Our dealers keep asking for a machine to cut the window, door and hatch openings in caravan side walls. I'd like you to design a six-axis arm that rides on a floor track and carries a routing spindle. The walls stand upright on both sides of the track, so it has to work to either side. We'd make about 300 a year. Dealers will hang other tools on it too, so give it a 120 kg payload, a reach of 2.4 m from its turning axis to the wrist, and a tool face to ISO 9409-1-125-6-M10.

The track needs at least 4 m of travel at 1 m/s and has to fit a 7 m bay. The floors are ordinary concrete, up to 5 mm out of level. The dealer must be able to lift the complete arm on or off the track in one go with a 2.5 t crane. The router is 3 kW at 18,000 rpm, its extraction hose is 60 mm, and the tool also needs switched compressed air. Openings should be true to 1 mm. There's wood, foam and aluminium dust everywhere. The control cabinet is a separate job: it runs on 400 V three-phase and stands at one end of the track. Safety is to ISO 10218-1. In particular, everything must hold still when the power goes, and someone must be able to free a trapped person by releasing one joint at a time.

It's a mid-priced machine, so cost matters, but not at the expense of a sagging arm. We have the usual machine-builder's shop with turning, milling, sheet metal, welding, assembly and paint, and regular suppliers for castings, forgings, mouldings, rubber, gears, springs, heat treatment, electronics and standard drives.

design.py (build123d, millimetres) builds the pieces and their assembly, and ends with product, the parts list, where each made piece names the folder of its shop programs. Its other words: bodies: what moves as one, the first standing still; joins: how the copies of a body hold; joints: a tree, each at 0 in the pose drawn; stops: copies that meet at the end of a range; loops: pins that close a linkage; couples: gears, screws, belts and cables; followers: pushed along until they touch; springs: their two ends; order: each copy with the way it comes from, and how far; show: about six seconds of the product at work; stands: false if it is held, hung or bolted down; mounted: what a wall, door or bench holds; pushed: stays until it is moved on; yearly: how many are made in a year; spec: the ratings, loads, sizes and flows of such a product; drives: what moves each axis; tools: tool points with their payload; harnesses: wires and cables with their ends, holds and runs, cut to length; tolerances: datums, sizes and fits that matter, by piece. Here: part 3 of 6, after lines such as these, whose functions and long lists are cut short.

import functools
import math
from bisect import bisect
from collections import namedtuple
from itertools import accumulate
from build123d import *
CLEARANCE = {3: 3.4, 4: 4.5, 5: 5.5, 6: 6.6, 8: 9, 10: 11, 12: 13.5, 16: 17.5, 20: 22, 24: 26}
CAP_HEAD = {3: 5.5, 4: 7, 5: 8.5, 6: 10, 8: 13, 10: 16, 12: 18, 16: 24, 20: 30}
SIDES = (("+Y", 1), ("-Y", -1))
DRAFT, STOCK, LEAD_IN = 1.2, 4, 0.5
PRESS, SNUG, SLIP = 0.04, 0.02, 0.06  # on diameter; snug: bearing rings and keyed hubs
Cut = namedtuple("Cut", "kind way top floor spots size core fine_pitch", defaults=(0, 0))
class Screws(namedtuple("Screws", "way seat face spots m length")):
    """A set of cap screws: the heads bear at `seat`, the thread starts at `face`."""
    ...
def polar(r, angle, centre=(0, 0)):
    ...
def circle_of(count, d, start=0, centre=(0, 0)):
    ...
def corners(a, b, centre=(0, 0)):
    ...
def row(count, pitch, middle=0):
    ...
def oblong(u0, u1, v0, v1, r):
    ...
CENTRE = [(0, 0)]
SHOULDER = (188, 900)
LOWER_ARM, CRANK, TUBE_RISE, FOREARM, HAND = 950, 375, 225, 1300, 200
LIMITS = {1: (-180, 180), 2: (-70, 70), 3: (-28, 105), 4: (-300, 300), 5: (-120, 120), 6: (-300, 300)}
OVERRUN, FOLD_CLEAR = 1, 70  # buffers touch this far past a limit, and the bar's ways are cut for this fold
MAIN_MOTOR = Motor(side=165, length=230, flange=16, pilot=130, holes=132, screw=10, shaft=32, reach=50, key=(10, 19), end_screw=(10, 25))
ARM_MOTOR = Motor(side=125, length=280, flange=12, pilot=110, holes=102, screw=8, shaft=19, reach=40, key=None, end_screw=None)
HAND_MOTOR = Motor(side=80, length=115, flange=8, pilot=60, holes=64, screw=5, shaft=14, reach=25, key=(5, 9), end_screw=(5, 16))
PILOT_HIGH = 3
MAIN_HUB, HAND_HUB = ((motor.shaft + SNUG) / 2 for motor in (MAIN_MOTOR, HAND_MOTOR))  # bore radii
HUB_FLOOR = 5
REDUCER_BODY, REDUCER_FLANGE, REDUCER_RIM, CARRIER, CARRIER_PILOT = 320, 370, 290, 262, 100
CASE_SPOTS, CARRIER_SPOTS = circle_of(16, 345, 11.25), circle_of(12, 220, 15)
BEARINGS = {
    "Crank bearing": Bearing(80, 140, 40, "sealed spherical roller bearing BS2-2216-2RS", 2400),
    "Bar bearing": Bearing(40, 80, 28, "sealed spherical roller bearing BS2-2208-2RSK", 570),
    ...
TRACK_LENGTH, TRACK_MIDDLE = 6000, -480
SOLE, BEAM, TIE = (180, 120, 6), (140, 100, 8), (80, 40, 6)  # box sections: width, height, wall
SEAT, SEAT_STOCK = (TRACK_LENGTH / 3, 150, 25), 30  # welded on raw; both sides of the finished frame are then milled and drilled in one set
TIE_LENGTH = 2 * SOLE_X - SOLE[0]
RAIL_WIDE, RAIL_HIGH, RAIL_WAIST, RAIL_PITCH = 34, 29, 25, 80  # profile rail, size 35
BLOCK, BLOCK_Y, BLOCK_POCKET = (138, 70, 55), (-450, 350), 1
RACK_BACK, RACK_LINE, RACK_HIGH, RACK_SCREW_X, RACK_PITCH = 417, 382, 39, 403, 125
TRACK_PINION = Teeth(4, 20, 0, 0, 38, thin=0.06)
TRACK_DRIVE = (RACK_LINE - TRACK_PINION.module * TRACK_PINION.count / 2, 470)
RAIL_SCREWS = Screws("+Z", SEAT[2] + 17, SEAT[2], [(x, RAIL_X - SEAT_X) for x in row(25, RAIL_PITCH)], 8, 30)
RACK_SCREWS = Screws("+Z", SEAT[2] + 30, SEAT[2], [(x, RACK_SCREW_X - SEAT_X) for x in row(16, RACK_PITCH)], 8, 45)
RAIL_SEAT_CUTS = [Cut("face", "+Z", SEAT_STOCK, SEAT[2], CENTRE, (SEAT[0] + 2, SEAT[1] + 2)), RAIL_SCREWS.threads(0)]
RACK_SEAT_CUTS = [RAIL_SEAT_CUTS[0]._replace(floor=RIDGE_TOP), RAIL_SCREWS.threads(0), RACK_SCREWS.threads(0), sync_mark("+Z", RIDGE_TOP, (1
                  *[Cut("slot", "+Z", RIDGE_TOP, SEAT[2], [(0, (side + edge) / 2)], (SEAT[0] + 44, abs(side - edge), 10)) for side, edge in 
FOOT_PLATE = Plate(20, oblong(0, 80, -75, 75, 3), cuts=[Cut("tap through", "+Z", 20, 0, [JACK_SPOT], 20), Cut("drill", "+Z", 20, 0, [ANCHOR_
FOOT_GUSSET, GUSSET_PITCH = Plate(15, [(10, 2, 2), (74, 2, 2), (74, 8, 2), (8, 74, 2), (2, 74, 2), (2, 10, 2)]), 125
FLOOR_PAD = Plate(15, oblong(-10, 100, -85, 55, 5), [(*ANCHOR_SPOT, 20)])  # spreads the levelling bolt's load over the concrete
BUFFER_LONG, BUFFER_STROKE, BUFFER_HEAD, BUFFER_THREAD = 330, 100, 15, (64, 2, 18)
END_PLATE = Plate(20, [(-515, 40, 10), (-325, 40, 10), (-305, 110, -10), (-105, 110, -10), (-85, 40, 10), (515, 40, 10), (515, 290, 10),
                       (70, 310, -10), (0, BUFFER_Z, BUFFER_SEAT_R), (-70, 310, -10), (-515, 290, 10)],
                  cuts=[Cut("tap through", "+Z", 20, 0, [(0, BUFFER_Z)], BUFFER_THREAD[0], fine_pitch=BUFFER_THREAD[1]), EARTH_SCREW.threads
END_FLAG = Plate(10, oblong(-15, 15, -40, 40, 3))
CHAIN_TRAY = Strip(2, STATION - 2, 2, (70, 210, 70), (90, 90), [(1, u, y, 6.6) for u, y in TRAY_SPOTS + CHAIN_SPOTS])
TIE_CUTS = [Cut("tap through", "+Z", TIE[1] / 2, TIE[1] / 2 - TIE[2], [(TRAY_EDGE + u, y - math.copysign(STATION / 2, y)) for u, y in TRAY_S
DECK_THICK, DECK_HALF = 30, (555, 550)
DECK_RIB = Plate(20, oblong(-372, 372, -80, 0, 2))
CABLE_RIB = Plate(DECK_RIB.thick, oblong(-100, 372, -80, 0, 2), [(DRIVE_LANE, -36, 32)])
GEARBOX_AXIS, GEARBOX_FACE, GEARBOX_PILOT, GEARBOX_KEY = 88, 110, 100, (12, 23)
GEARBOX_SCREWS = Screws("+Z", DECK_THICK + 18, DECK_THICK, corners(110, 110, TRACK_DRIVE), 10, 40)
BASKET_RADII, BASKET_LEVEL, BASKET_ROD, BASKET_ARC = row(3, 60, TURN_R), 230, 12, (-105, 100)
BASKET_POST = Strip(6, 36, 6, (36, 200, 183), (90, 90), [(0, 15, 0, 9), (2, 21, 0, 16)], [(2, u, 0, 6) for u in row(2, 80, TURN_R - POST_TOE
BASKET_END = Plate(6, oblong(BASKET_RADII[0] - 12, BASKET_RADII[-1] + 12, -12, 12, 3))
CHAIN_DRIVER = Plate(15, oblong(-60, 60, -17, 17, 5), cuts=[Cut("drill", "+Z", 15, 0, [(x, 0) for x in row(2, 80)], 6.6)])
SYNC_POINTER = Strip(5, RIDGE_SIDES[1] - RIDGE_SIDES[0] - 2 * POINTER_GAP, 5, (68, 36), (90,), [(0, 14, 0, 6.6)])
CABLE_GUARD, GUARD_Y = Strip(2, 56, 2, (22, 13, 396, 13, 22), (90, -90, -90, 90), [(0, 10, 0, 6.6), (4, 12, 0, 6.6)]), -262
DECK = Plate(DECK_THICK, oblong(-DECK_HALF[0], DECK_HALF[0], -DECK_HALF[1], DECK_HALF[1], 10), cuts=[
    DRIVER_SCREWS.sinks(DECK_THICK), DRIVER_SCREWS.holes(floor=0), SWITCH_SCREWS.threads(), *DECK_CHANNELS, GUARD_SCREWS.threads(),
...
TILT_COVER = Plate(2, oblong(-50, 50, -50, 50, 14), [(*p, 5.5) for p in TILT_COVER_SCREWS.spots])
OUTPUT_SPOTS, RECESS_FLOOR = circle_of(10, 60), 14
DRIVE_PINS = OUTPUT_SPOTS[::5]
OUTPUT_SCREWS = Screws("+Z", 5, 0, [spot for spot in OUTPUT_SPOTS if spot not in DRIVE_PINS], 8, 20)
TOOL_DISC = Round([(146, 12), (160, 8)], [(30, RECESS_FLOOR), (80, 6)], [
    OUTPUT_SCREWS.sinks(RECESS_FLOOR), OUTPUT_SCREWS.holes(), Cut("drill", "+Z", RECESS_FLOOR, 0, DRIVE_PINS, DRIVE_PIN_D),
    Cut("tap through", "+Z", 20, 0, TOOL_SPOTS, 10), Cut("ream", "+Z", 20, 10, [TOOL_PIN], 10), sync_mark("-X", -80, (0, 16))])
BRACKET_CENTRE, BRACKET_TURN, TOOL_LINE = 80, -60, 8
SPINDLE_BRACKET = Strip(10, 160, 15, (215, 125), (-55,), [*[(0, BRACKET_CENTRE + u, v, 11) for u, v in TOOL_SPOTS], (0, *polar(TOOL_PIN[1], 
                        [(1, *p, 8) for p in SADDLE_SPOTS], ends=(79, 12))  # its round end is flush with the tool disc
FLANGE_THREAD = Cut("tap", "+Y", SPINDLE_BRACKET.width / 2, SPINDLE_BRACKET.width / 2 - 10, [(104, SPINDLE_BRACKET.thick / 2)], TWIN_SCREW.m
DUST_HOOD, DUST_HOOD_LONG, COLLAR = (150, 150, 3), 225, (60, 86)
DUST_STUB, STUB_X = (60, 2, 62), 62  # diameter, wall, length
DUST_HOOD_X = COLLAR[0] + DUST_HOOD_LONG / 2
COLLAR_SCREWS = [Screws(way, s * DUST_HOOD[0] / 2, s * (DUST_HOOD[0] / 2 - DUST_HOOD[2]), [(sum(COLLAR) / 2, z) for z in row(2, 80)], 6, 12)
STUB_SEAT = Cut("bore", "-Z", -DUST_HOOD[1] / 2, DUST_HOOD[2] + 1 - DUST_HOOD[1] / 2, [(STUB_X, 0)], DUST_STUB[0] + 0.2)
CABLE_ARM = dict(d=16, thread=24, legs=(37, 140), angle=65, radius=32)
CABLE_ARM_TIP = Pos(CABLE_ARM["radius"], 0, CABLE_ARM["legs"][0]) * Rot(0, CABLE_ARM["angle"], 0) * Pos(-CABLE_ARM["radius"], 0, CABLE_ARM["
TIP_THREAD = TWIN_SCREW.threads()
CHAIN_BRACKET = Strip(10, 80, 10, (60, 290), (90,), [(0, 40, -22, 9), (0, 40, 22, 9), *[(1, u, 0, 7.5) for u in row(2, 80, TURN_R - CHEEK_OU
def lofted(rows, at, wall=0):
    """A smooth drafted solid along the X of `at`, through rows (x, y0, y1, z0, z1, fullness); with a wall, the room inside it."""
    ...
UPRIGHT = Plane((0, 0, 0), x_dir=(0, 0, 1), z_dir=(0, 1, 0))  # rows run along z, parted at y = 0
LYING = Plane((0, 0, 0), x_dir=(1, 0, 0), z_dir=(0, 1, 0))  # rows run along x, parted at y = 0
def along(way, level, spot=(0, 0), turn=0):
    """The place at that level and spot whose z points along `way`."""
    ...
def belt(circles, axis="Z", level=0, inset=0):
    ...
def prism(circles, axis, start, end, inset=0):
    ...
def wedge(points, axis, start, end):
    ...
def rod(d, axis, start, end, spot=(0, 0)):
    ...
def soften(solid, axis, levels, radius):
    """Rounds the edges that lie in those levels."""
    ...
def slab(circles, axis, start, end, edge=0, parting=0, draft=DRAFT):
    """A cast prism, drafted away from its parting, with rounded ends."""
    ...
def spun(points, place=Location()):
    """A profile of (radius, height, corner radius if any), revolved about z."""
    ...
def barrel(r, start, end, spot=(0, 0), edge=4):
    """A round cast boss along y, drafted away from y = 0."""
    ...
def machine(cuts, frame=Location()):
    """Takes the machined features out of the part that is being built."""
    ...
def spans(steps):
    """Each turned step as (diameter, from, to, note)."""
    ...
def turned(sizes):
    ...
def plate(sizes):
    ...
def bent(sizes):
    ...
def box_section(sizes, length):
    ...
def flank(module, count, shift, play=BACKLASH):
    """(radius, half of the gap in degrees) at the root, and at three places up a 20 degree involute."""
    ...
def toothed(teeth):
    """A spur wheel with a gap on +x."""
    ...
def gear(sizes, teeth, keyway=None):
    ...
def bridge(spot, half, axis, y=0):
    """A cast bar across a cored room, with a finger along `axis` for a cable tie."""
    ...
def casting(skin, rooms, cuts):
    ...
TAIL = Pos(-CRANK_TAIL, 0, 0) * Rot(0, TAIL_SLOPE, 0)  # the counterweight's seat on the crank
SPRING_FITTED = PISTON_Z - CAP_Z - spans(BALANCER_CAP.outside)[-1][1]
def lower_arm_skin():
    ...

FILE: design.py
def lower_arm_rooms():
    round_boss = rod(2 * (CRANK_BOSS_R + ARM_WALL), "Y", -ARM_HALF, CRANK_BOSS_END + ARM_WALL / 2)  # the arm's room keeps out of this; the hub's room shapes the boss
    with BuildPart() as room:
        add(lofted([*ARM_ROWS[:5], (700, -68, 108, -154, 154, 5), (770, -66, 96, -150, 150, 5), (825, -50, 66, -116, 116, 3)], UPRIGHT, ARM_WALL) - round_boss)
        add(spun([(0, -ARM_HALF - 6), (61, -ARM_HALF - 6), (61, CRANK_BOSS_END), (CRANK_BOSS_R, CRANK_BOSS_END, 6), (CRANK_BOSS_R, -98, 8),
                  (150, -98, 8), (150, 150, 8), (0, 150)], along("+Y", 0, turn=80)))
        add(prism(oblong(-180, 180, -180, 10, 4), "Y", 62, 140))  # the harness's slot in the hub
        way = BAR_WAY[0] - CRANK * math.cos(math.radians(FOLD_CLEAR))
        add(wedge([(-186, -160), (way, -160), (way, 100), (-55, 100), (-55, 165), (way, 165), (way, 260), (-186, 260)], "Y", *row(2, BAR_WAY[1], BAR_Y)))  # the bar's way at full reach
        add([rod(44, "X", FOLD_SEAT, FOLD_SEAT + 27, spot) for spot in FOLD_DAMPERS], mode=Mode.SUBTRACT)
        add([bar for spot, y in zip(ARM_BRIDGES, ARM_FINGERS) for bar in bridge(spot, 170, "Z", y)], mode=Mode.SUBTRACT)
    with BuildPart() as fork:
        add(wedge([(-100, 607), (125, 868), (125, 1035), (-100, 1035)], "Y", -FORK_IN, FORK_IN))
        add([wedge([(-78, 590), (-60, 635), (-42, 635), (-42, 680), (-78, 680)], "Y", s * (LUG_IN - 2), s * (LUG_OUT + 4)) for _, s in SIDES])  # the way of the elbow's lugs
        add(rod(82, "Y", -FORK_FACE - 10, FORK_FACE + 10, (0, LOWER_ARM)))
        add(wedge(corners(80, 10, (0, ARM_CLIPS["fork top"].level + 5)), "Y", 0, FORK_FACE + 10))
    return [room.part, fork.part]


def make_lower_arm():
    return casting(lower_arm_skin(), lower_arm_rooms(), LOWER_ARM_CUTS)


def crank_rib(s, swell=0):
    rows = [(x, *sorted((-s * low, -s * high)), -RIB_LIP - swell * (SWELL_X[0] <= x <= SWELL_X[1]), crown, (n, 6)) for x, low, high, crown, n in RIB_ROWS]
    return lofted(rows, Plane((0, s * (RIB_IN + RIB_LIP - 1), 0), x_dir=(1, 0, 0), z_dir=(0, s, 0)))


@functools.cache
def crank_skin():
    with BuildPart() as skin:
        add(crank_rib(1))
        add(slab([(-680, -130, 10), (-308, -130, 10), (-328, 10, 30), (-396, 130, 10), (-680, 130, 10)], "Y", 0, RIB_OUT + 20), mode=Mode.INTERSECT)  # the far rib ends short of the lower arm
        add(crank_rib(-1, RIB_SWELL))
        add(spun([(0, 30), (44, 30), (47, 125), (54, RIB_IN), (CRANK_HUB_R, RIB_IN, 5), (CRANK_HUB_R - 1, RIB_OUT, 8), (139, RIB_OUT), (138, HUB_FACE + STOCK), (0, HUB_FACE + STOCK)], along("-Y", 0)))  # journal and hub
        add(prism(oblong(-58, 128, -STOCK, TAIL_THICK, 3), "Y", -RIB_IN - 4, RIB_IN + 4).moved(TAIL))  # tail plate
        for _, s in SIDES:
            add(prism(oblong(-CRANK - 47, -CRANK + 47, -42, STOCK - 1, 3), "Y", s * LUG_IN, s * (RIB_IN + 4)))  # saddle of the bar's shaft
            add(soften(prism(HORN, "Y", *[s * y for y in HORN_Y]), "Y", [s * y for y in HORN_Y], 7))
    return skin.part


def bar_notch(reach):  # where the bar lies back over the crank's tail
    notch = wedge([(-BAR_WAY[0], 140), (20, 140), (20, reach), (-BAR_WAY[0], reach)], "Y", *row(2, BAR_WAY[1], BAR_Y))
    return notch.moved(Pos(-CRANK, 0, 0) * Rot(0, -FOLD_CLEAR, 0))


def crank_rooms():
    return [rod(44, "Y", -HUB_FACE - 10, 0), bar_notch(280)]


def make_crank():
    with BuildPart() as crank:
        add(casting(crank_skin(), crank_rooms(), CRANK_CUTS))
        machine(TAIL_CUTS, TAIL)
    return crank.part


@functools.cache
def counterweight_skin():
    def section_at(y, out=0, inset=0):
        f = abs(y) / WEIGHT_HALF
        back, hollow = WEIGHT_BULGE * (1 - 0.15 * f - 0.85 * f * f), 1 - f * f
        return belt([(-672 - back, -46, 28), (-566 - back, -158, 28), (-552 - 65 * hollow, -158, 28), (-488 - 30 * hollow, 30 * hollow - 94, 28), (-664, 82, 28), (-672 - back, 78, 28)], "Y", y + out, 10 * f + inset)

    with BuildPart() as skin:
        for _, s in SIDES:
            add(Solid.make_loft([section_at(s * WEIGHT_HALF * f) for f in (0, 0.5, 1)]))
            add(Solid.make_loft([section_at(s * WEIGHT_HALF, s * out, inset) for out, inset in ((0, 0), (5, 3), (8, 10))], ruled=True))
    return skin.part


def counterweight_rooms():
    seat = prism(WEIGHT_SEAT, "Z", 0, 16).moved(TAIL)
    turntable = spun([(0, 380), (TURNTABLE_R + 4, 380), (TURNTABLE_R + 4, 400), (NECK_R + 2, 423), (NECK_R + 2, 535), (NECK_R - 40, 562), (0, 562)], Rot(0, 2 - LIMITS[3][0], 0) * Pos(-SHOULDER[0], 0, -SHOULDER[1]))
    hollow = turntable & wedge(corners(210, 130, (-605, -145)), "Y", -115, 115)  # so the crank meets its buffers before the weight meets the frame
    return [seat, hollow, bar_notch(460), prism(oblong(-830, -622, -320, 320, 30), "Z", -52, -32)]


def make_counterweight():
    with BuildPart() as weight:
        add(casting(counterweight_skin(), counterweight_rooms(), []))
        machine(WEIGHT_CUTS, TAIL)
    return weight.part


@functools.cache
def bar_skin():
    with BuildPart() as skin:
        add(lofted(BAR_ROWS, UPRIGHT))
        add([barrel(BAR_EYE, -BAR_HALF, BAR_HALF, spot, edge=3) for spot in BAR_ENDS])
    return skin.part


def bar_rooms():
    return [rod(70, "Y", -BAR_HALF - 5, BAR_HALF + 5, spot) for spot in BAR_ENDS]


def make_parallel_bar():
    return casting(bar_skin(), bar_rooms(), BAR_CUTS)


@functools.cache
def elbow_skin():
    back = LUG_X - STOCK
    with BuildPart() as skin:
        add(prism(GEAR_CASE, "X", CASE_RIM - STOCK, -140))
        add(prism([(MOTOR_4[0] - 53, MOTOR_4[1] - 53, 14), (-100, 82, 14), (-100, 200, 14), (MOTOR_4[0] - 53, MOTOR_4[1] + 53, 14)], "X", CASE_RIM - STOCK, -140))
        add(wedge([(-300, -300), (-152, -300), (-145, 0), (-152, 300), (-300, 300)], "Z", 0, 400), mode=Mode.INTERSECT)  # draft on the case's front
        add(spun([(0, -170), (BARREL_R - 4, -170), (BARREL_R - 4, 60), (BARREL_R + 2, 80), (BARREL_R + 2, BARREL_NOSE + STOCK), (0, BARREL_NOSE + STOCK)], along("+X", 0, TUBE_SPOT, -90)))
        add(slab([(back + 8, -41, 8), (0, 0, 62), (124, 130, 14), (124, 200, 14), (-214, 200, 14), (-238, 59, -10), (back + 8, 41, 8)], "Y", -LUG_OUT, LUG_OUT, edge=3))
        add(barrel(50, -KEEL_FACE - STOCK, KEEL_FACE + STOCK, edge=2))
    return skin.part

def elbow_rooms():
    with BuildPart() as case:
        add(prism(GEAR_CASE, "X", CASE_RIM - 10, CASE_FLOOR, inset=CASE_WALL))
        add(spun([(0, CASE_FLOOR), (63, CASE_FLOOR), (63, -138), (88, -138, 8), (88, 70), (83, 82), (83, BARREL_NOSE + 10), (0, BARREL_NOSE + 10)], along("+X", 0, TUBE_SPOT)))
    with BuildPart() as keel:
        add(wedge([(-405, -70), (150, -70), (150, 112), (-140, 112), (-140, 55), (-405, 55)], "Y", -LUG_IN, LUG_IN))
        add(rod(28, "Y", -KEEL_FACE - 10, KEEL_FACE + 10))
        add(bridge(KEEL_BRIDGE, 50, "X"), mode=Mode.SUBTRACT)
    return [case.part, keel.part]


def make_elbow_housing():
    return casting(elbow_skin(), elbow_rooms(), ELBOW_CUTS)


def hood_shape(wall):
    last = HOOD_ROWS[-1][0]
    wires = [belt(oblong(y0 + wall, y1 - wall, z0 + wall, z1 - 2 * wall, 30 - wall), "X", HOOD_X - min(depth, last - wall)) for depth, y0, y1, z0, z1 in HOOD_ROWS]
    rim = Solid.extrude(Face(wires[0]), (HOOD_ROWS[0][0], 0, 0))
    return soften(Solid.make_loft(wires), "X", [HOOD_X - last + wall], 14 - wall) + rim


@functools.cache
def hood_skin():
    with BuildPart() as skin:
        add(hood_shape(0))
        for y, z in HOOD_SCREWS.spots:
            add(slab([(y, z, 11), (0.7 * y, z, 14)], "X", HOOD_CUTS[0].top, HOOD_X, parting=HOOD_X, draft=3))
    return skin.part


def hood_rooms():
    return [hood_shape(5), prism(oblong(HOOD_X - 85, HOOD_X + 15, -135, 36, 10), "Z", 55, 92)]


def make_cable_hood():
    return casting(hood_skin(), hood_rooms(), HOOD_CUTS)


def tube_rooms():
    return [spun([(0, -10), (TUBE_BORE[0][0], -10), *TUBE_BORE[1:], (TUBE_BORE[-1][0], TUBE_LONG + 16), (0, TUBE_LONG + 16)])]


def make_tube_shaft():
    return casting(turned(TUBE_SHAFT), tube_rooms(), [])


@functools.cache
def extender_skin():
    return lofted(EXTENDER_ROWS, LYING)


def extender_rooms():
    with BuildPart() as room:
        add(lofted([(TUBE_END + 23, *EXTENDER_ROWS[0][1:]), *EXTENDER_ROWS[1:-1], (EXTENDER_END - 34, *EXTENDER_ROWS[-2][1:])], LYING, wall=7))
        add(rod(102, "X", TUBE_END - 10, TUBE_END + 40))
        add(prism(oblong(-104, 104, -67, 67, 28), "X", EXTENDER_END - 50, EXTENDER_END + 10))
        add(bridge((EXTENDER_BRIDGE, 0), 100, "X"), mode=Mode.SUBTRACT)
    return [room.part]


def make_arm_extender():
    return casting(extender_skin(), extender_rooms(), EXTENDER_CUTS)


@functools.cache
def wrist_skin():
    back, out = WRIST_BACK - STOCK, WRIST_RIM + STOCK
    with BuildPart() as skin:
        add(slab(wrist_outline(WRIST_R, back - 30, 10), "Y", -out, out))
        split(bisect_by=Plane.YZ.offset(back))
        add(prism(oblong(-64, 64, -64, 64, 8), "X", MOTOR_5_SEAT - STOCK, back))
        for _, s in SIDES:
            pocket = Solid.make_loft([belt(WRIST_POCKET, "Y", s * WRIST_FLOOR, 0.6), belt(WRIST_POCKET, "Y", s * out, -0.6)], ruled=True)
            add(soften(pocket, "Y", [s * WRIST_FLOOR], 3), mode=Mode.SUBTRACT)
    return skin.part


def wrist_rooms():
    brow = (CROTCH - CROTCH_R, 0)
    with BuildPart() as fork:
        add(prism(oblong(brow[0], 125, -110, 110, 2), "Y", *row(2, 2 * (WRIST_IN + CHEEK_EDGE) - 2)))
        for _, s in SIDES:
            cheek = prism(wrist_outline(WRIST_R, WRIST_BACK - 40, 20), "Y", s * WRIST_IN, s * WRIST_RIM, inset=0.8)
            add(soften(cheek, "Y", [s * WRIST_IN], CHEEK_EDGE), mode=Mode.SUBTRACT)
        add(rod(2 * CROTCH_R, "Y", -WRIST_RIM, WRIST_RIM, brow), mode=Mode.SUBTRACT)
        add(rod(116, "Y", -WRIST_FLOOR - 5, WRIST_FLOOR + 5))
    with BuildPart() as chamber:
        add(prism(oblong(-58, 58, -62, 62, 20), "X", WRIST_BACK + 4, CROTCH))
        add(rod(2 * CROTCH_R - 16, "Y", -WRIST_IN, WRIST_IN, brow), mode=Mode.INTERSECT)
        add(rod(102, "X", MOTOR_5_SEAT - 10, BEVEL_X))
    return [fork.part, chamber.part, prism(oblong(-110, -72, -24, 24, 10), "X", WRIST_BACK - 10, WRIST_BACK + 26)]


def make_wrist_housing():
    return casting(wrist_skin(), wrist_rooms(), WRIST_CUTS)


def cover_section(x, half, eaves, crown, edge):
    corner = (half - eaves * COVER_LEAN, eaves)
    with BuildSketch(Plane.YZ.offset(x)) as section:
        with BuildLine():
            Polyline(corner, (half + STOCK * COVER_LEAN, -STOCK), (-half - STOCK * COVER_LEAN, -STOCK), (-corner[0], eaves))
            ThreePointArc(corner, (0, crown), (-corner[0], eaves))
        make_face()
        fillet(section.vertices().group_by(Axis.Y)[-1], edge)
    return section.sketch.face()


def cover_shape(sections, back):
    """Round over axis 5, straight over the gears, and falling away to the back."""
    tail = [cover_section(FLANK_X + f * (WRIST_BACK - FLANK_X), *[a + f * f * (b - a) for a, b in zip(*sections)]) for f in (0, 0.5, 1)]
    nose = cover_section(0, *sections[0]).split(Plane.XZ)
    with BuildPart() as shape:
        loft(tail)
        extrude(tail[0], amount=-FLANK_X, dir=(1, 0, 0))
        revolve(nose, Axis.Z, 180)
        split(bisect_by=Plane((back, 0, 0), z_dir=(1, 0, -COVER_LEAN)))
    return shape.part


@functools.cache
def cover_skin():
    return cover_shape(COVER_OUTSIDE, WRIST_BACK + 1)


@functools.cache
def cover_rooms():
    with BuildPart() as room:
        add(cover_shape(COVER_INSIDE, WRIST_BACK + 11))
        for spot, r, foot in ((HUB_SPOT, 18, BOSS_FACE - 2.5), (WRIST_PLUG, 11, BOSS_FACE - 2.5), *[(screws.spots[0], 12, screws.face - 15) for screws in TWIN_SCREWS.values()]):
            add(spun([(0, foot), (r, foot), (r + 3, SEAL_FACE - 2), (0, SEAL_FACE - 2)], Pos(*spot)), mode=Mode.SUBTRACT)
    return [room.part]


def make_wrist_gear_cover():
    return casting(cover_skin(), cover_rooms(), GEAR_SIDE_CUTS)


def make_wrist_cable_cover():
    return casting(cover_skin(), cover_rooms(), COVER_CUTS)


@functools.cache
def tilt_skin():
    with BuildPart() as skin:
        add(lofted(TILT_ROWS, LYING))
        add(barrel(57, -TILT_FACE - 3, TILT_FACE + 3, edge=2))
    return skin.part


def tilt_rooms():
    with BuildPart() as room:
        add(prism(oblong(-43, 43, -45, 45, 16), "X", TILT_BACK + 14, TILT_NOSE + 10))
        add(rod(80, "X", TILT_BACK - 6, 0))
        add(rod(52, "Y", -TILT_FACE - 10, 0))
    return [room.part]


def make_tilting_body():
    return casting(tilt_skin(), tilt_rooms(), TILT_CUTS)


# ---------------------------------------------------------------- sawn and bent pieces of the track
def make_sole():
    return box_section(SOLE, TRACK_LENGTH)


def make_beam():
    return box_section(BEAM, TRACK_LENGTH)


def make_cross_tie():
    with BuildPart() as tie:
        add(box_section(TIE, TIE_LENGTH))
        machine(TIE_CUTS)
    return tie.part


def seat_strip(cuts):
    with BuildPart() as strip:
        Box(*SEAT[:2], SEAT_STOCK, align=(Align.CENTER, Align.CENTER, Align.MIN))
        machine(cuts)
    return strip.part


def make_rail_seat():
    return seat_strip(RAIL_SEAT_CUTS)


def make_rack_seat():
    return seat_strip(RACK_SEAT_CUTS)


def basket_rail(radius):
    with BuildPart() as rail:
        with BuildSketch(Plane.XZ):
            with Locations((radius, 0)):
                Circle(BASKET_ROD / 2)
        revolve(axis=Axis.Z, revolution_arc=BASKET_ARC[1] - BASKET_ARC[0])
    return rail.part


def make_inner_basket_rail():
    return basket_rail(BASKET_RADII[0])


def make_basket_rail():
    return basket_rail(BASKET_RADII[1])


def make_outer_basket_rail():
    return basket_rail(BASKET_RADII[2])


def make_cable_arm():
    with BuildPart() as arm:
        with BuildLine(Plane.XZ) as path:
            stem = Line((0, 0), (0, CABLE_ARM["legs"][0]))
            knee = JernArc(stem @ 1, stem % 1, CABLE_ARM["radius"], -CABLE_ARM["angle"])
            Line(knee @ 1, knee @ 1 + (knee % 1) * CABLE_ARM["legs"][1])
        with BuildSketch():
            Circle(CABLE_ARM["d"] / 2)
        sweep(path=path.line)
        machine([TIP_THREAD], CABLE_ARM_TIP)
    return arm.part


def coil_spring(sizes):
    with BuildPart() as spring:
        with BuildSketch():
            Circle(sizes["outer"] / 2)
            Circle(sizes["outer"] / 2 - sizes["wire"], mode=Mode.SUBTRACT)
        extrude(amount=SPRING_FITTED)
    return spring.part


def make_balancer_spring():
    return coil_spring(SPRING)


def make_inner_balancer_spring():
    return coil_spring(INNER_SPRING)


def make_wrist_gasket():
    with BuildPart() as gasket:
        add(prism(COVER_OUTLINE, "Z", 0, GASKET))
        add(prism(WRIST_POCKET, "Z", 0, GASKET), mode=Mode.SUBTRACT)
        with Locations(*COVER_SPOTS):
            Hole(CLEARANCE[5] / 2)
        with Locations(*COVER_PINS):
            Hole(CLEARANCE[6] / 2)
    return gasket.part


def make_measuring_board():
    with BuildPart() as board:
        Box(*BOARD, align=(Align.CENTER, Align.CENTER, Align.MIN))
        with Locations(*BOARD_HOLES, *CELL_PEGS):
            Hole(1.6)
    return board.part


# ---------------------------------------------------------------- gears
def make_motor_pinion():
    return gear(MOTOR_PINION, PINION_4)


def make_lay_wheel():
    return gear(LAY_WHEEL, WHEEL_4, KEYWAYS["Lay wheel"])


def make_layshaft():
    return gear(LAYSHAFT, LAY_4)


def make_final_gear():
    return gear(FINAL_GEAR, FINAL_4, KEYWAYS["Final gear"])


def make_bevel_shaft():
    return gear(BEVEL_SHAFT, PINION_5)


def make_cluster_wheel():
    return gear(CLUSTER_WHEEL, WHEEL_5)


def make_cluster_pinion():
    return gear(CLUSTER_PINION, CLUSTER_TEETH)


def make_tilt_gear():
    return gear(TILT_GEAR, TILT_GEAR_TEETH)


# ---------------------------------------------------------------- plates
def make_foot_plate():
    return plate(FOOT_PLATE)


def make_foot_gusset():
    return plate(FOOT_GUSSET)


def make_floor_pad():
    return plate(FLOOR_PAD)


def make_end_plate():
    return plate(END_PLATE)


def make_end_flag():
    return plate(END_FLAG)


def make_deck():
    return plate(DECK)


def make_deck_rib():
    return plate(DECK_RIB)


def make_cable_rib():
    return plate(CABLE_RIB)


def make_chain_driver():
    return plate(CHAIN_DRIVER)


def make_basket_end():
    return plate(BASKET_END)


def make_valve_gusset():
    return plate(VALVE_GUSSET)


def make_disc_shim():
    return plate(DISC_SHIM)


def make_coupling_disc():
    return plate(COUPLING_DISC)


def make_gearbox_plate():
    return plate(GEARBOX_PLATE)


def make_connector_plate():
    return plate(CONNECTOR_PLATE)


def make_frame_cover():
    return plate(FRAME_COVER)


def make_gland_plate():
    return plate(GLAND_PLATE)


def make_board_cover():
    return plate(BOARD_COVER)


def make_bar_clamp():
    with BuildPart() as clamp:
        Box(*BAR_CLAMP, align=(Align.CENTER, Align.CENTER, Align.MIN))
        machine(BAR_CLAMP_CUTS)
    return clamp.part


def make_balancer_ear():
    return plate(BALANCER_EAR)


def make_balancer_eye():
    return plate(BALANCER_EYE)


def make_gear_cover():
    return plate(GEAR_COVER)


def make_blade_clamp():
    return plate(BLADE_CLAMP)


def make_tilt_shim():
    return plate(TILT_SHIM)


def make_tilt_cover():
    return plate(TILT_COVER)


# ---------------------------------------------------------------- bent strips
def make_chain_tray():
    return bent(CHAIN_TRAY)


def make_cable_guard():
    return bent(CABLE_GUARD)


def make_sync_pointer():
    return bent(SYNC_POINTER)


def make_basket_post():
    return bent(BASKET_POST)


def make_cable_post():
    return bent(CABLE_POST)


def make_valve_bracket():
    return bent(VALVE_BRACKET)


def make_chain_bracket():
    return bent(CHAIN_BRACKET)


def make_spindle_bracket():
    with BuildPart() as bracket:
        add(bent(SPINDLE_BRACKET))
        machine([FLANGE_THREAD])
    return bracket.part


def make_dust_hood():
    with BuildPart() as hood:
        add(box_section(DUST_HOOD, DUST_HOOD_LONG))
        machine([STUB_SEAT])
        machine([screws.holes() for screws in COLLAR_SCREWS], Pos(-DUST_HOOD_X, 0, 0))
    return hood.part


def make_dust_stub():
    d, wall, length = DUST_STUB
    with BuildPart() as stub:
        with BuildSketch(Plane.YZ):
            Circle(d / 2)
            Circle(d / 2 - wall, mode=Mode.SUBTRACT)
        extrude(amount=length / 2, both=True)
    return stub.part


def make_chain_blade():
    return bent(CHAIN_BLADE)


# ---------------------------------------------------------------- turned pieces
def make_cable_tube():
    return turned(CABLE_TUBE)


def make_stop_pin():
    return turned(STOP_PIN)


def make_inner_sleeve():
    return turned(INNER_SLEEVE)


def make_outer_sleeve():
    return turned(OUTER_SLEEVE)


def make_bar_shaft():
    return turned(BAR_SHAFT)


def make_bar_ring():
    return turned(BAR_RING)


def make_balancer_tube():
    return turned(BALANCER_TUBE)


def make_balancer_lid():
    return turned(BALANCER_LID)


def make_balancer_cap():
    return turned(BALANCER_CAP)


def make_balancer_rod():
    return turned(BALANCER_ROD)

def make_balancer_piston():
    return turned(BALANCER_PISTON)


def make_lower_balancer_pin():
    return turned(LOWER_BALANCER_PIN)


def make_upper_balancer_pin():
    return turned(UPPER_BALANCER_PIN)


def make_balancer_washer():
    return turned(BALANCER_WASHER)


def make_elbow_shaft():
    return turned(ELBOW_SHAFT)


def make_elbow_spacer():
    return turned(ELBOW_SPACER)


def make_eccentric_bush():
    return turned(ECCENTRIC_BUSH)


def make_trunnion():
    return turned(TRUNNION)


def make_gear_hub():
    turned_d, start, end, _ = spans(GEAR_HUB.outside)[JOURNAL_STEP]
    with BuildPart() as hub:
        add(turned(GEAR_HUB))
        with BuildSketch(Plane((0, -HUB_THROW, start))):
            Circle(turned_d)
            Circle(HUB_JOURNAL / 2, mode=Mode.SUBTRACT)
        extrude(amount=end - start, mode=Mode.SUBTRACT)
    return hub.part


def make_bevel_spacer():
    return turned(BEVEL_SPACER)


def make_bevel_sleeve():
    return turned(BEVEL_SLEEVE)


def make_thrust_washer():
    return turned(THRUST_WASHER)


def make_tool_disc():
    return turned(TOOL_DISC)


# ---------------------------------------------------------------- bought: fasteners
def hexagon(flats, start, end):
    return wedge(circle_of(6, flats / math.cos(math.pi / 6)), "Z", start, end)


def make_cap_screw(m, length):
    head, tip = CAP_HEAD[m] / 2, min(0.12 * m, 0.6)
    with BuildPart() as screw:
        add(spun([(0, -length), (m / 2 - tip, -length), (m / 2, tip - length), (m / 2, 0), (head, 0), (head, 0.9 * m), (head - 0.1 * m, m), (0, m)]))
        add(hexagon(0.8 * m, 0.45 * m, m), mode=Mode.SUBTRACT)
    return screw.part


def make_button_screw():  # ISO 7380 M5 x 12
    with BuildPart() as screw:
        add(spun([(0, -12), (2.5, -12), (2.5, 0), (4.75, 0), (4.75, 0.5), (2.4, 2.75, 2), (0, 2.75)]))
        add(hexagon(3, 0.8, 2.75), mode=Mode.SUBTRACT)
    return screw.part


def make_shoulder_screw():  # ISO 7379 16 x 100
    with BuildPart() as screw:
        add(spun([(0, -18), (6, -18), (6, 0), (8 - SNUG, 0), (8 - SNUG, PIVOT_LONG), (12, PIVOT_LONG), (12, PIVOT_LONG + 11, 1), (0, PIVOT_LONG + 11)]))
        add(hexagon(8, PIVOT_LONG + 5, PIVOT_LONG + 11), mode=Mode.SUBTRACT)
    return screw.part


def make_hexagon_bolt(m, length):
    with BuildPart() as bolt:
        add(rod(m, "Z", 0, -length))
        add(hexagon(1.5 * m, 0, 0.625 * m))
    return bolt.part


def make_nut(m, flats, high):
    with BuildPart() as nut:
        add(hexagon(flats, 0, high))
        Hole(m / 2)
    return nut.part


def make_ring(bore, outside, high):
    return spun([(bore / 2, 0), (outside / 2, 0), (outside / 2, high), (bore / 2, high)])


def make_slotted_nut(m, outside, high):  # DIN 981
    with BuildPart() as nut:
        add(spun([(m / 2, 0), (outside / 2, 0), (outside / 2, 0.75 * high), (outside / 2 - 0.25 * high, high), (m / 2, high)]))
        with PolarLocations(outside / 2, 4, 45):
            Box(0.5 * high, 0.6 * high, 3 * high, mode=Mode.SUBTRACT)
    return nut.part


def make_circlip(groove, thick):  # DIN 472
    with BuildPart() as clip:
        add(make_ring(0.86 * groove, groove - 0.1, thick))
        with Locations((groove / 2, 0)):
            Box(groove / 4, groove / 6, 4 * thick, mode=Mode.SUBTRACT)
    return clip.part


def make_dowel(d, length):
    return spun([(0, 0), (d / 2 - LEAD_IN, 0), (d / 2, 1.5), (d / 2, length - 1.5), (d / 2 - LEAD_IN, length), (0, length)])


def make_drive_pin():  # ISO 8752, drawn as it sits in its hole
    with BuildPart() as spring_pin:
        with Locations((0, 0, -DRIVE_PIN_LONG / 2)):
            Cylinder(DRIVE_PIN_D / 2, DRIVE_PIN_LONG)
            chamfer(spring_pin.edges().filter_by(GeomType.CIRCLE), DRIVE_PIN_TAPER, DRIVE_PIN_WALL / 2)
            Cylinder(DRIVE_PIN_D / 2 - DRIVE_PIN_WALL, DRIVE_PIN_LONG, mode=Mode.SUBTRACT)
            Box(DRIVE_PIN_SLOT, DRIVE_PIN_D, DRIVE_PIN_LONG, align=(Align.CENTER, Align.MAX, Align.CENTER), mode=Mode.SUBTRACT)
    return spring_pin.part


def make_key(wide, high, length):
    with BuildPart() as key:
        with BuildSketch():
            SlotOverall(length, wide, rotation=90)
        extrude(amount=high)
    return key.part


def make_oil_plug():  # DIN 908
    with BuildPart() as plug:
        add(spun([(0, -9), (6, -9), (6, 0), (8.5, 0), (8.5, 3), (0, 3)]))
        add(hexagon(6, -4, 3), mode=Mode.SUBTRACT)
    return plug.part


def make_hose_fitting():
    with BuildPart() as fitting:
        add(spun([(0, -8), (6, -8), (6, 0), (8, 0), (8, FITTING_LONG, 1), (0, FITTING_LONG)]))
        add(hexagon(17, 0, 8))
        Hole(4)
    return fitting.part


def make_anchor_stud():  # the part that stands above the concrete
    return rod(16, "Z", 0, 78)


def make_standoff():
    with BuildPart() as standoff:
        add(hexagon(5.5, 0, STANDOFF))
        add(rod(3, "Z", 0, -3))
        add(rod(3, "Z", STANDOFF, 1.5), mode=Mode.SUBTRACT)
    return standoff.part


def make_buffer(d, high, m, stud):
    return spun([(0, -stud), (m / 2, -stud), (m / 2, 0), (d / 2, 0), (d / 2, 3), (0.44 * d, high, 0.08 * d), (0, high)])


def make_track_buffer():
    """A hydraulic shock absorber with its lock nut, drawn extended."""
    r, deep, neck = BUFFER_THREAD[0] / 2, BUFFER_THREAD[2], BUFFER_LONG - BUFFER_HEAD
    body = neck - BUFFER_STROKE
    return spun([(0, -deep), (r, -deep), (r, 0), (41, 0), (41, 15), (r, 15), (r, body), (10, body), (10, neck), (25, neck), (25, BUFFER_LONG), (0, BUFFER_LONG)])


def make_gland(m, bore):
    with BuildPart() as gland:
        add(spun([(0, -12), (m / 2, -12), (m / 2, 20), (0.55 * m, 20), (0.55 * m, 30, 5), (0, 30)]))
        add([hexagon(1.15 * m, 0, 6), hexagon(1.15 * m, 10, 21)])
        Hole(bore / 2)
    return gland.part


def make_panel_socket(m):
    with BuildPart() as socket:
        add(spun([(0, -22), (m / 2, -22), (m / 2, 26), (m / 2 - 2, 26), (m / 2 - 2, 8), (m / 2 - 4, 8), (m / 2 - 4, 26), (0, 26)]))
        add(hexagon(1.2 * m, 0, 5))
    return socket.part


BUTTON_TABS, BUTTON_STROKE = (4, -33), 2.5  # the tabs' pitch and their ends


def make_button_body():
    with BuildPart() as body:
        add(spun([(0, -26), (7, -26), (7, -15), (8, -15), (8, 0), (9, 0), (9, 2), (6.05, 2), (6.05, -4 - BUTTON_STROKE), (0, -4 - BUTTON_STROKE)]))
        with Locations(*[(x, 0, BUTTON_TABS[1]) for x in row(3, BUTTON_TABS[0])]):
            Box(0.5, 2.8, 8, align=(Align.CENTER, Align.CENTER, Align.MIN))
    return body.part


def make_button():
    return spun([(0, -4), (6, -4), (6, 2, 0.5), (0, 2)])


def make_p_clip(d):
    """The screw stands at the origin; the bundle runs along y."""
    with BuildPart() as clip:
        with BuildSketch(Plane.XZ):
            Polygon((8, 0), (8, 2), (clip_eye(d)[0], 2), (clip_eye(d)[0], 0), align=None)
            with Locations(clip_eye(d)[::2]):
                Circle(d / 2 + 2.4)
                Circle(d / 2, mode=Mode.SUBTRACT)
        extrude(amount=7.5, both=True)
        Hole(3.2)
    return clip.part


def make_twin_clip():
    long, wide, high = TWIN_CLIP
    with BuildPart() as clip:
        add(soften(prism(oblong(*row(2, long), *row(2, wide), 5), "Z", 0, high), "Z", [high], 2))
        add([rod(TOOL_LINE, "X", *row(2, long), (y, high / 2)) for y in TWIN_LANES.values()], mode=Mode.SUBTRACT)
        Hole(CLEARANCE[TWIN_SCREW.m] / 2)
    return clip.part


def clip_eye(d):
    return (-d / 2 - 9, 0, d / 2 + 2.5)


# ---------------------------------------------------------------- bought: bearings and seals
def raceway(sizes, play):
    """The line between the rolling set and the outer ring."""
    r, t, b = sizes.bore / 2, (sizes.outside - sizes.bore) / 2, sizes.width
    low, high = (0.55, 0.82) if "taper" in sizes.kind else (0.76, 0.76)
    end_play = play + LAY_FLOAT if play and "cylindrical" in sizes.kind else play  # straight rollers can shift along their raceway
    return [(r + low * t + play, 0.18 * b - end_play), (r + high * t + play, 0.82 * b + end_play)]


def make_inner_ring(name):
    """With its cage and rolling set."""
    sizes = BEARINGS[name]
    r, b = sizes.bore / 2, sizes.width
    rib = r + 0.15 * (sizes.outside - sizes.bore)
    return spun([(r, 0), (rib, 0), (rib, 0.18 * b), *raceway(sizes, 0), (rib, 0.82 * b), (rib, b), (r, b)])


def make_outer_ring(name):
    sizes = BEARINGS[name]
    r, b, (low, high) = sizes.outside / 2, sizes.width, raceway(sizes, 0.04)
    lip = r - (0.25 if "taper" in sizes.kind else 0.19) * (sizes.outside - sizes.bore)
    return spun([(r, 0), (r, b), (lip, b), (lip, high[1]), high, low, (lip, low[1]), (lip, 0)])


def make_slewing_outer_ring():
    _, race, outside, wide = SLEW
    with BuildPart() as ring:
        add(spun([(race / 2 + 0.5, 0), (outside / 2, 0), (outside / 2, wide), (race / 2 + 0.5, wide), (race / 2 + 0.5, 34.6), (race / 2 + 11.1, 24), (race / 2 + 0.5, 13.4)]))
        machine([RING_SCREWS.sinks(BASE_TOP + wide), RING_SCREWS.holes()], Pos(0, 0, -BASE_TOP))
    return ring.part


def make_slewing_inner_ring():
    bore, race, _, wide = SLEW
    with BuildPart() as ring:
        add(spun([(bore / 2, 3), (race / 2, 3), (race / 2, 13), (race / 2 + 11, 24), (race / 2, 35), (race / 2, wide + 3), (bore / 2, wide + 3)]))
        machine([FRAME_SCREWS.sinks(BASE_TOP), FRAME_SCREWS.holes()], Pos(0, 0, -BASE_TOP))
    return ring.part


def make_shaft_seal(d, outside, wide):
    lip = [(1, 0), (1, 1), (0.75, 1), (0.72, 0.3), (0.3, 0.3), (0.38, 0.9), (0.22, 0.95), (0, 0.72), (0.18, 0.28), (0.2, 0)]
    return spun([((d - 1) / 2 + a * (outside + 1.3 - d) / 2, b * wide) for a, b in lip])  # as free: the lip 1 under the shaft, the case 0.3 over the bore


def make_sealing_cap():
    r, wide = (SEALING_CAP[0] + 0.3) / 2, SEALING_CAP[1]  # as free
    return spun([(0, 0), (r, 0), (r, -wide), (r - 2, -wide), (r - 2, -2), (0, -2)])


def make_v_ring():
    return spun([(31.5, 0), (38, 0), (38, 3), (35.5, 4), (41, 8.4), (40.4, 9), (31.5, 4.6)])


def make_grease_shield():
    """Clamped with the inner ring; its lip runs on the outer ring's face."""
    return spun([(32.5, 0), (39, 0), (41, 1.5), (48, 1.5), (48, 0.05), (48.5, 0.05), (48.5, 2), (40.8, 2), (38.8, 0.5), (32.5, 0.5)])


def make_rod_wiper():
    return spun([(14.5, 0), (17.5, 1.5), (17.5, 0), (20.45, 0), (20.45, 5), (15.6, 5), (15.6, 2)])


def make_adapter_sleeve():
    """H 2308, with its lock washer and nut; z = 0 is the bearing's middle."""
    bore, seat = (BAR_PIN - PRESS) / 2, (40 + PRESS) / 2
    start, end = SLEEVE_ENDS
    return spun([(bore, start), (seat, start), (seat, BAR_RACE), (25, BAR_RACE), (29, BAR_RACE + 2.5), (29, BAR_RACE + 10.5), (20, BAR_RACE + 10.5), (20, end), (bore, end)])


# ---------------------------------------------------------------- bought: motors and reducers
def keyed(shaft, key, start, end):
    return shaft + wedge(corners(key[1], key[0], (key[1] / 2, 0)), "Z", start, end) if key else shaft


def keywayed(hub, key, start, end):
    return hub - wedge(corners(key[1], key[0], (key[1] / 2 + 0.3, 0)), "Z", start, end)


def rotor_profile(motor, play):
    """Shaft, magnets, brake disc and resolver."""
    r, s, n = motor.shaft / 2 + play, motor.side, motor.length
    drums = ((0.2, 0.58, 0.26), (0.66, 0.69, 0.3), (0.8, 0.88, 0.15))
    return [*[p for a, b, d in drums for p in ((r, a * n - play), (d * s + play, a * n - play), (d * s + play, b * n + play), (r, b * n + play))], (0, 0.88 * n + play)]


def motor_sockets(motor):
    """Mouths of the power and resolver sockets, and the way their plugs come out."""
    if motor is MAIN_MOTOR:
        return [(x, -motor.side / 2 - 4, motor.length - 45) for x in (36, -36)], (0, -1, 0)
    return [(0, f * motor.side, motor.length + 0.1 * motor.side) for f in (0.26, -0.26)], (0, 0, 1)


def make_motor_case(motor):
    half, notch = motor.side / 2, CAP_HEAD[motor.screw] / 2 + 2
    mouths, out = motor_sockets(motor)
    with BuildPart() as case:
        for start, end, less in ((0, 0.2, 0), (0.2, 0.62, 2), (0.62, 0.76, 0), (0.76, 0.77, 2)):  # flange, stator, brake, seam
            add(prism(oblong(less - half, half - less, less - half, half - less, 0.1 * motor.side), "Z", start * motor.length, end * motor.length))
        add(soften(prism(oblong(-half, half, -half, half, 0.1 * motor.side), "Z", 0.77 * motor.length, motor.length), "Z", [motor.length], 0.04 * motor.side))
        with PolarLocations(0, 4):
            add(prism(oblong(motor.holes / 2 - notch, motor.side, motor.holes / 2 - notch, motor.side, notch), "Z", motor.flange, motor.length), mode=Mode.SUBTRACT)
        add(rod(motor.pilot - SLIP, "Z", 0, -PILOT_HIGH))
        for mouth, d in zip(mouths, (0.17, 0.12)):
            add(Solid.make_cylinder(d * motor.side / 2, 16, Plane(mouth, z_dir=-Vector(out))))
        add(spun([(0, -PILOT_HIGH), (motor.shaft / 2 + 0.05, -PILOT_HIGH), *rotor_profile(motor, 0.05)]), mode=Mode.SUBTRACT)
        machine([motor_screws(motor, 0).holes()])
    return case.part


def make_motor_rotor(motor):
    shaft = spun([(0, -motor.reach), (motor.shaft / 2 - LEAD_IN, -motor.reach), (motor.shaft / 2, LEAD_IN - motor.reach), *rotor_profile(motor, 0)])
    with BuildPart() as rotor:
        add(keyed(shaft, motor.key, -0.92 * motor.reach, -0.28 * motor.reach))
        if motor.end_screw:
            machine([shaft_screw(motor).threads()])
    return rotor.part


def shaft_screw(motor):
    return Screws("-Z", -motor.reach - HUB_FLOOR, -motor.reach, CENTRE, *motor.end_screw)


def input_gear(profile, motor, seat):
    """A keyed gear for the end of a motor's shaft, with its screw sunk in its nose. The motor's flange lies at `seat`."""
    with BuildPart() as hub:
        add(keywayed(spun(profile), motor.key, *((seat * Pos(0, 0, z)).position.Z for z in (-motor.reach, 0))))
        machine([shaft_screw(motor).sinks(-2 * motor.reach), shaft_screw(motor).holes()], seat)
    return hub.part


def motor_screws(motor, length):
    return Screws("+Z", motor.flange, 0, corners(motor.holes, motor.holes), motor.screw, length)


def cycloid_line(play, top):
    """The carrier's outline, with the two cycloid discs that stand out into the ring of pins."""
    r = CARRIER / 2 + play
    return [(r, 26 - play), (r + 12, 26 - play), (r + 12, 58 + play), (r, 58 + play), (r, top)]


def make_reducer_case():
    body, flange, rim = REDUCER_BODY / 2, REDUCER_FLANGE / 2, REDUCER_RIM / 2
    seat, back = REDUCER_SEAT - HUB_FACE, SOCKET_Y - HUB_FACE
    with BuildPart() as case:
        add(spun([(CARRIER / 2 + 0.05, 7), (body - 1, 7), (body, 8), (body, seat), (flange, seat), (flange, back), (rim, back), (rim, back + 8), *cycloid_line(0.05, back + 8)[::-1]]))
        machine([SOCKET_SCREWS.holes(back, seat)])
    return case.part


def make_reducer_carrier():
    with BuildPart() as carrier:
        add(spun([(0, -6), (CARRIER_PILOT / 2, -6), (CARRIER_PILOT / 2, 0), (CARRIER / 2, 0), *cycloid_line(0, 100), (25.05, 100), (25.05, 69.9), (0, 69.9)]))
        machine([CARRIER_SCREWS.sinks(100), CARRIER_SCREWS.holes()])
    return carrier.part


def make_reducer_input_gear():
    return input_gear([(0, 70), (25, 70), (25, 100), (22, 100), (22, 135), (MAIN_HUB, 135), (MAIN_HUB, 95), (0, 95)], MAIN_MOTOR, Pos(0, 0, MOTOR_FACE - HUB_FACE))


HOLLOW_Z, HOLLOW_CARRIER, GREASE_WAY = DISC_Z + COUPLING_DISC.thick, 59, 10
HOLLOW_SCREWS = Screws("-Z", PLATE_Z - 25, PLATE_Z, CASE_SPOTS[1:-1], 12, 45)
DISC_CARRIER_SCREWS = Screws("-Z", -COUPLING_DISC.thick, 0, CARRIER_SPOTS, 16, 45)


def make_hollow_reducer_case():
    top = PLATE_Z - HOLLOW_Z
    with BuildPart() as case:
        add(spun([(CARRIER / 2 + 0.05, 8), (REDUCER_BODY / 2, 8), (REDUCER_BODY / 2, top - 25), (REDUCER_FLANGE / 2, top - 25), (REDUCER_FLANGE / 2, top), (34, top), (34, 70), *cycloid_line(0.05, 70)[::-1]]))
        add([rod(50.1, "Z", HOLLOW_CARRIER, top, MOTOR_1), rod(GREASE_WAY, "Z", HOLLOW_CARRIER, top, FILL_PORT)], mode=Mode.SUBTRACT)
        machine([HOLLOW_SCREWS.holes()], Pos(0, 0, -HOLLOW_Z))
    return case.part


def make_hollow_reducer_carrier():
    with BuildPart() as carrier:
        add(spun([(34, 0), (CARRIER / 2, 0), *cycloid_line(0, HOLLOW_CARRIER), (34, HOLLOW_CARRIER)]))
        add(rod(GREASE_WAY, "Z", 0, HOLLOW_CARRIER, DRAIN_PORT), mode=Mode.SUBTRACT)
        machine([DISC_CARRIER_SCREWS.threads()])
    return carrier.part


def make_hollow_reducer_pinion():
    return input_gear([(0, 59.5), (25, 59.5), (25, 100), (22, 100), (22, 115), (MAIN_HUB, 115), (MAIN_HUB, 75), (0, 75)], MAIN_MOTOR, Pos(0, 0, FRAME_Z - HOLLOW_Z))


HAND_MOTOR_Z = -8
HAND_MOTOR_THREADS = Cut("tap", "-Z", HAND_MOTOR_Z, 3, corners(HAND_MOTOR.holes, HAND_MOTOR.holes), HAND_MOTOR.screw)


def make_hand_reducer_case():
    with BuildPart() as case:
        add(spun([(30, HAND_MOTOR_Z), (55, HAND_MOTOR_Z), (55, 0), (68, 0), (68, 30), (54, 30), (54, 46), (45.05, 46), (45.05, 28.05), (49.05, 28.05), (49.05, 11.95), (14, 11.95), (14, -4.5), (30, -4.5)]))
        machine([Cut("drill", "+Z", 30, 0, HAND_SCREWS.spots, 6.6), HAND_MOTOR_THREADS])
    return case.part


def make_hand_reducer_output():
    face = DISC_X - TILT_NOSE
    with BuildPart() as output:
        add(spun([(12.05, 12), (49, 12), (49, 28), (45, 28), (45, face), (15, face), (15, face + 5), (0, face + 5), (0, 30.1), (12.05, 30.1)]))
        machine([OUTPUT_SCREWS.threads(), Cut("seat", "+Z", 0, RECESS_FLOOR - DRIVE_PIN_LONG - 2, DRIVE_PINS, DRIVE_PIN_D)], Pos(0, 0, face))
    return output.part


def make_hand_reducer_cam():
    return input_gear([(HAND_HUB, -3), (12, -3), (12, 30), (0, 30), (0, 17), (HAND_HUB, 17)], HAND_MOTOR, along("-Z", HAND_MOTOR_Z))


def bevel_gear(count, mate, hub, bore):
    """The cone's apex is the origin; the body lies toward +z, with a gap on +x. hub: (diameter, end)."""
    cone, reach = math.atan2(count, mate), BEVEL_MODULE * math.hypot(count, mate) / 2
    virtual, small = count / math.cos(cone), 1 - BEVEL_FACE / reach
    side = flank(BEVEL_MODULE, virtual, 0.35 if count < mate else -0.35, BEVEL_PLAY)

    def on_cone(r, f):
        rise = r - BEVEL_MODULE * virtual / 2
        return f * (reach * math.sin(cone) + rise * math.cos(cone)), f * (reach * math.cos(cone) - rise * math.sin(cone))

    def tooth_section(f):
        half = [polar(r, 180 / virtual - a) for r, a in [(side[0][0] - 0.6, side[0][1]), *side[1:]]]
        return Wire.make_polygon([(on_cone(u, f)[0], f * v, on_cone(u, f)[1]) for u, v in half + [(u, -v) for u, v in half[::-1]]])

    toe, heel, back = on_cone(side[0][0], small - 0.01), on_cone(side[0][0], 1.01), on_cone(side[0][0] - 6, 1.01)
    with BuildPart() as wheel:
        add(spun([(0, toe[1]), toe, heel, *([back] if count > mate else []), (hub[0] / 2, back[1]), (hub[0] / 2, hub[1]), (0, hub[1])], Rot(0, 0, 0.5)))
        with PolarLocations(0, count, 180 / count):
            add(Solid.make_loft([tooth_section(small), tooth_section(1)], ruled=True))
        add(rod(bore[0], "Z", hub[1], bore[1]), mode=Mode.SUBTRACT)
    return wheel.part


def make_bevel_pinion():
    return bevel_gear(*BEVEL_TEETH, (30, 80), (ARM_MOTOR.shaft - PRESS, 49))


def make_bevel_wheel():
    with BuildPart() as wheel:
        add(bevel_gear(*BEVEL_TEETH[::-1], (36, BEVEL_HUB[1]), (20, 0)))
        add(make_ring(20, 36, 4).moved(Pos(0, 0, BEVEL_HUB[0])))
        Box(12.8, 6, 50, align=(Align.MIN, Align.CENTER, Align.MIN), mode=Mode.SUBTRACT)
    return wheel.part


# ---------------------------------------------------------------- bought: track
def rail_section(play):
    w, n, h = RAIL_WIDE / 2 + play, RAIL_WAIST / 2 + play, RAIL_HIGH
    half = [(w, 0), (w, 0.45 * h), (n, 0.58 * h), (n, 0.68 * h), (w, 0.8 * h), (w, h + play)]
    return half + [(-y, z) for y, z in half[::-1]]


def screwed_down(screws, pitch, high):
    """The counterbored holes along a rail or rack."""
    spots = [(x, 0) for x in row(TRACK_LENGTH // pitch, pitch)]
    moved = screws._replace(seat=screws.seat - screws.face, face=0, spots=spots)
    return [moved.sinks(high), moved.holes()]


def make_rail():
    with BuildPart() as rail:
        add(wedge(rail_section(0), "X", -TRACK_LENGTH / 2, TRACK_LENGTH / 2))
        machine(screwed_down(RAIL_SCREWS, RAIL_PITCH, RAIL_HIGH))
    return rail.part


BLOCK_THREADS = Cut("tap", "+Z", BLOCK[2], BLOCK[2] - 12, corners(72, 50), 8)


def make_runner_block():
    with BuildPart() as block:
        add(wedge(corners(106, BLOCK[1]), "Z", 7.5, BLOCK[2]))
        add(wedge(corners(BLOCK[0], BLOCK[1] - 2), "Z", 7.5, BLOCK[2] - 2))  # end caps
        add(wedge(rail_section(0.08), "X", -BLOCK[0], BLOCK[0]), mode=Mode.SUBTRACT)
        machine([BLOCK_THREADS])
    return block.part


def make_rack():
    """Butted lengths; the screws stand on y = 0 and a tooth on x = 0."""
    m, line, lean = TRACK_PINION.module, RACK_SCREW_X - RACK_LINE, math.tan(math.radians(20))
    half = math.pi * m / 4 - TRACK_PINION.thin
    tooth = [(-half - 1.25 * m * lean, line - 1.25 * m), (m * lean - half, line + m), (half - m * lean, line + m), (half + 1.25 * m * lean, line - 1.25 * m)]
    teeth = [(x + u, v) for x in row(477, math.pi * m) for u, v in tooth]
    with BuildPart() as rack:
        add(wedge([(teeth[0][0], RACK_SCREW_X - RACK_BACK), (teeth[-1][0], RACK_SCREW_X - RACK_BACK), *teeth[::-1]], "Z", 0, RACK_HIGH))
        machine(screwed_down(RACK_SCREWS, RACK_PITCH, RACK_HIGH))
    return rack.part


def make_rack_pinion():
    with BuildPart() as pinion:
        add(toothed(TRACK_PINION))
        Hole(20 - PRESS / 2)
    return keywayed(pinion.part, GEARBOX_KEY, TRACK_PINION.start, TRACK_PINION.end)


GEARBOX_INPUT = along("+Y", GEARBOX_FACE, (0, GEARBOX_AXIS), -90)
GEARBOX_THREADS = [motor_screws(MAIN_MOTOR, 35).threads(-22)]
# The motor's shaft slides into the gearbox's slit hub, whose screw is then tightened through a plugged hole in the flange
HUB_CLAMP, GEARBOX_FLANGE = Screws("+Y", 7, -1, [(-23.5, -13)], 6, 16), 82
HUB_ACCESS = Cut("tap through", "+Y", GEARBOX_FLANGE, 12, HUB_CLAMP.spots, 12)


def make_track_gearbox_case():
    with BuildPart() as case:
        add(rod(GEARBOX_PILOT, "Z", -28, 0))
        add(prism(oblong(-70, 70, -70, 70, 12), "Z", 0, 18))
        add(rod(128, "Z", 18, 150))
        add([solid.moved(GEARBOX_INPUT) for solid in (rod(90, "Z", -GEARBOX_FACE, -22), prism(oblong(*2 * row(2, 2 * GEARBOX_FLANGE), 14), "Z", -22, 0))])
        add(spun([(0, -28), (24.05, -28), (24.05, 29.95), (48, 29.95), (48, GEARBOX_AXIS), (0, GEARBOX_AXIS)]), mode=Mode.SUBTRACT)
        add(spun([(0, -90), (24.05, -90), (24.05, -22), (33, -22), (33, -4), (65, -4), (65, 0), (0, 0)], GEARBOX_INPUT), mode=Mode.SUBTRACT)
        machine([*GEARBOX_THREADS, HUB_ACCESS], GEARBOX_INPUT)
        machine([GEARBOX_SCREWS.holes()], Pos(-TRACK_DRIVE[0], -TRACK_DRIVE[1], -DECK_THICK))
    return case.part
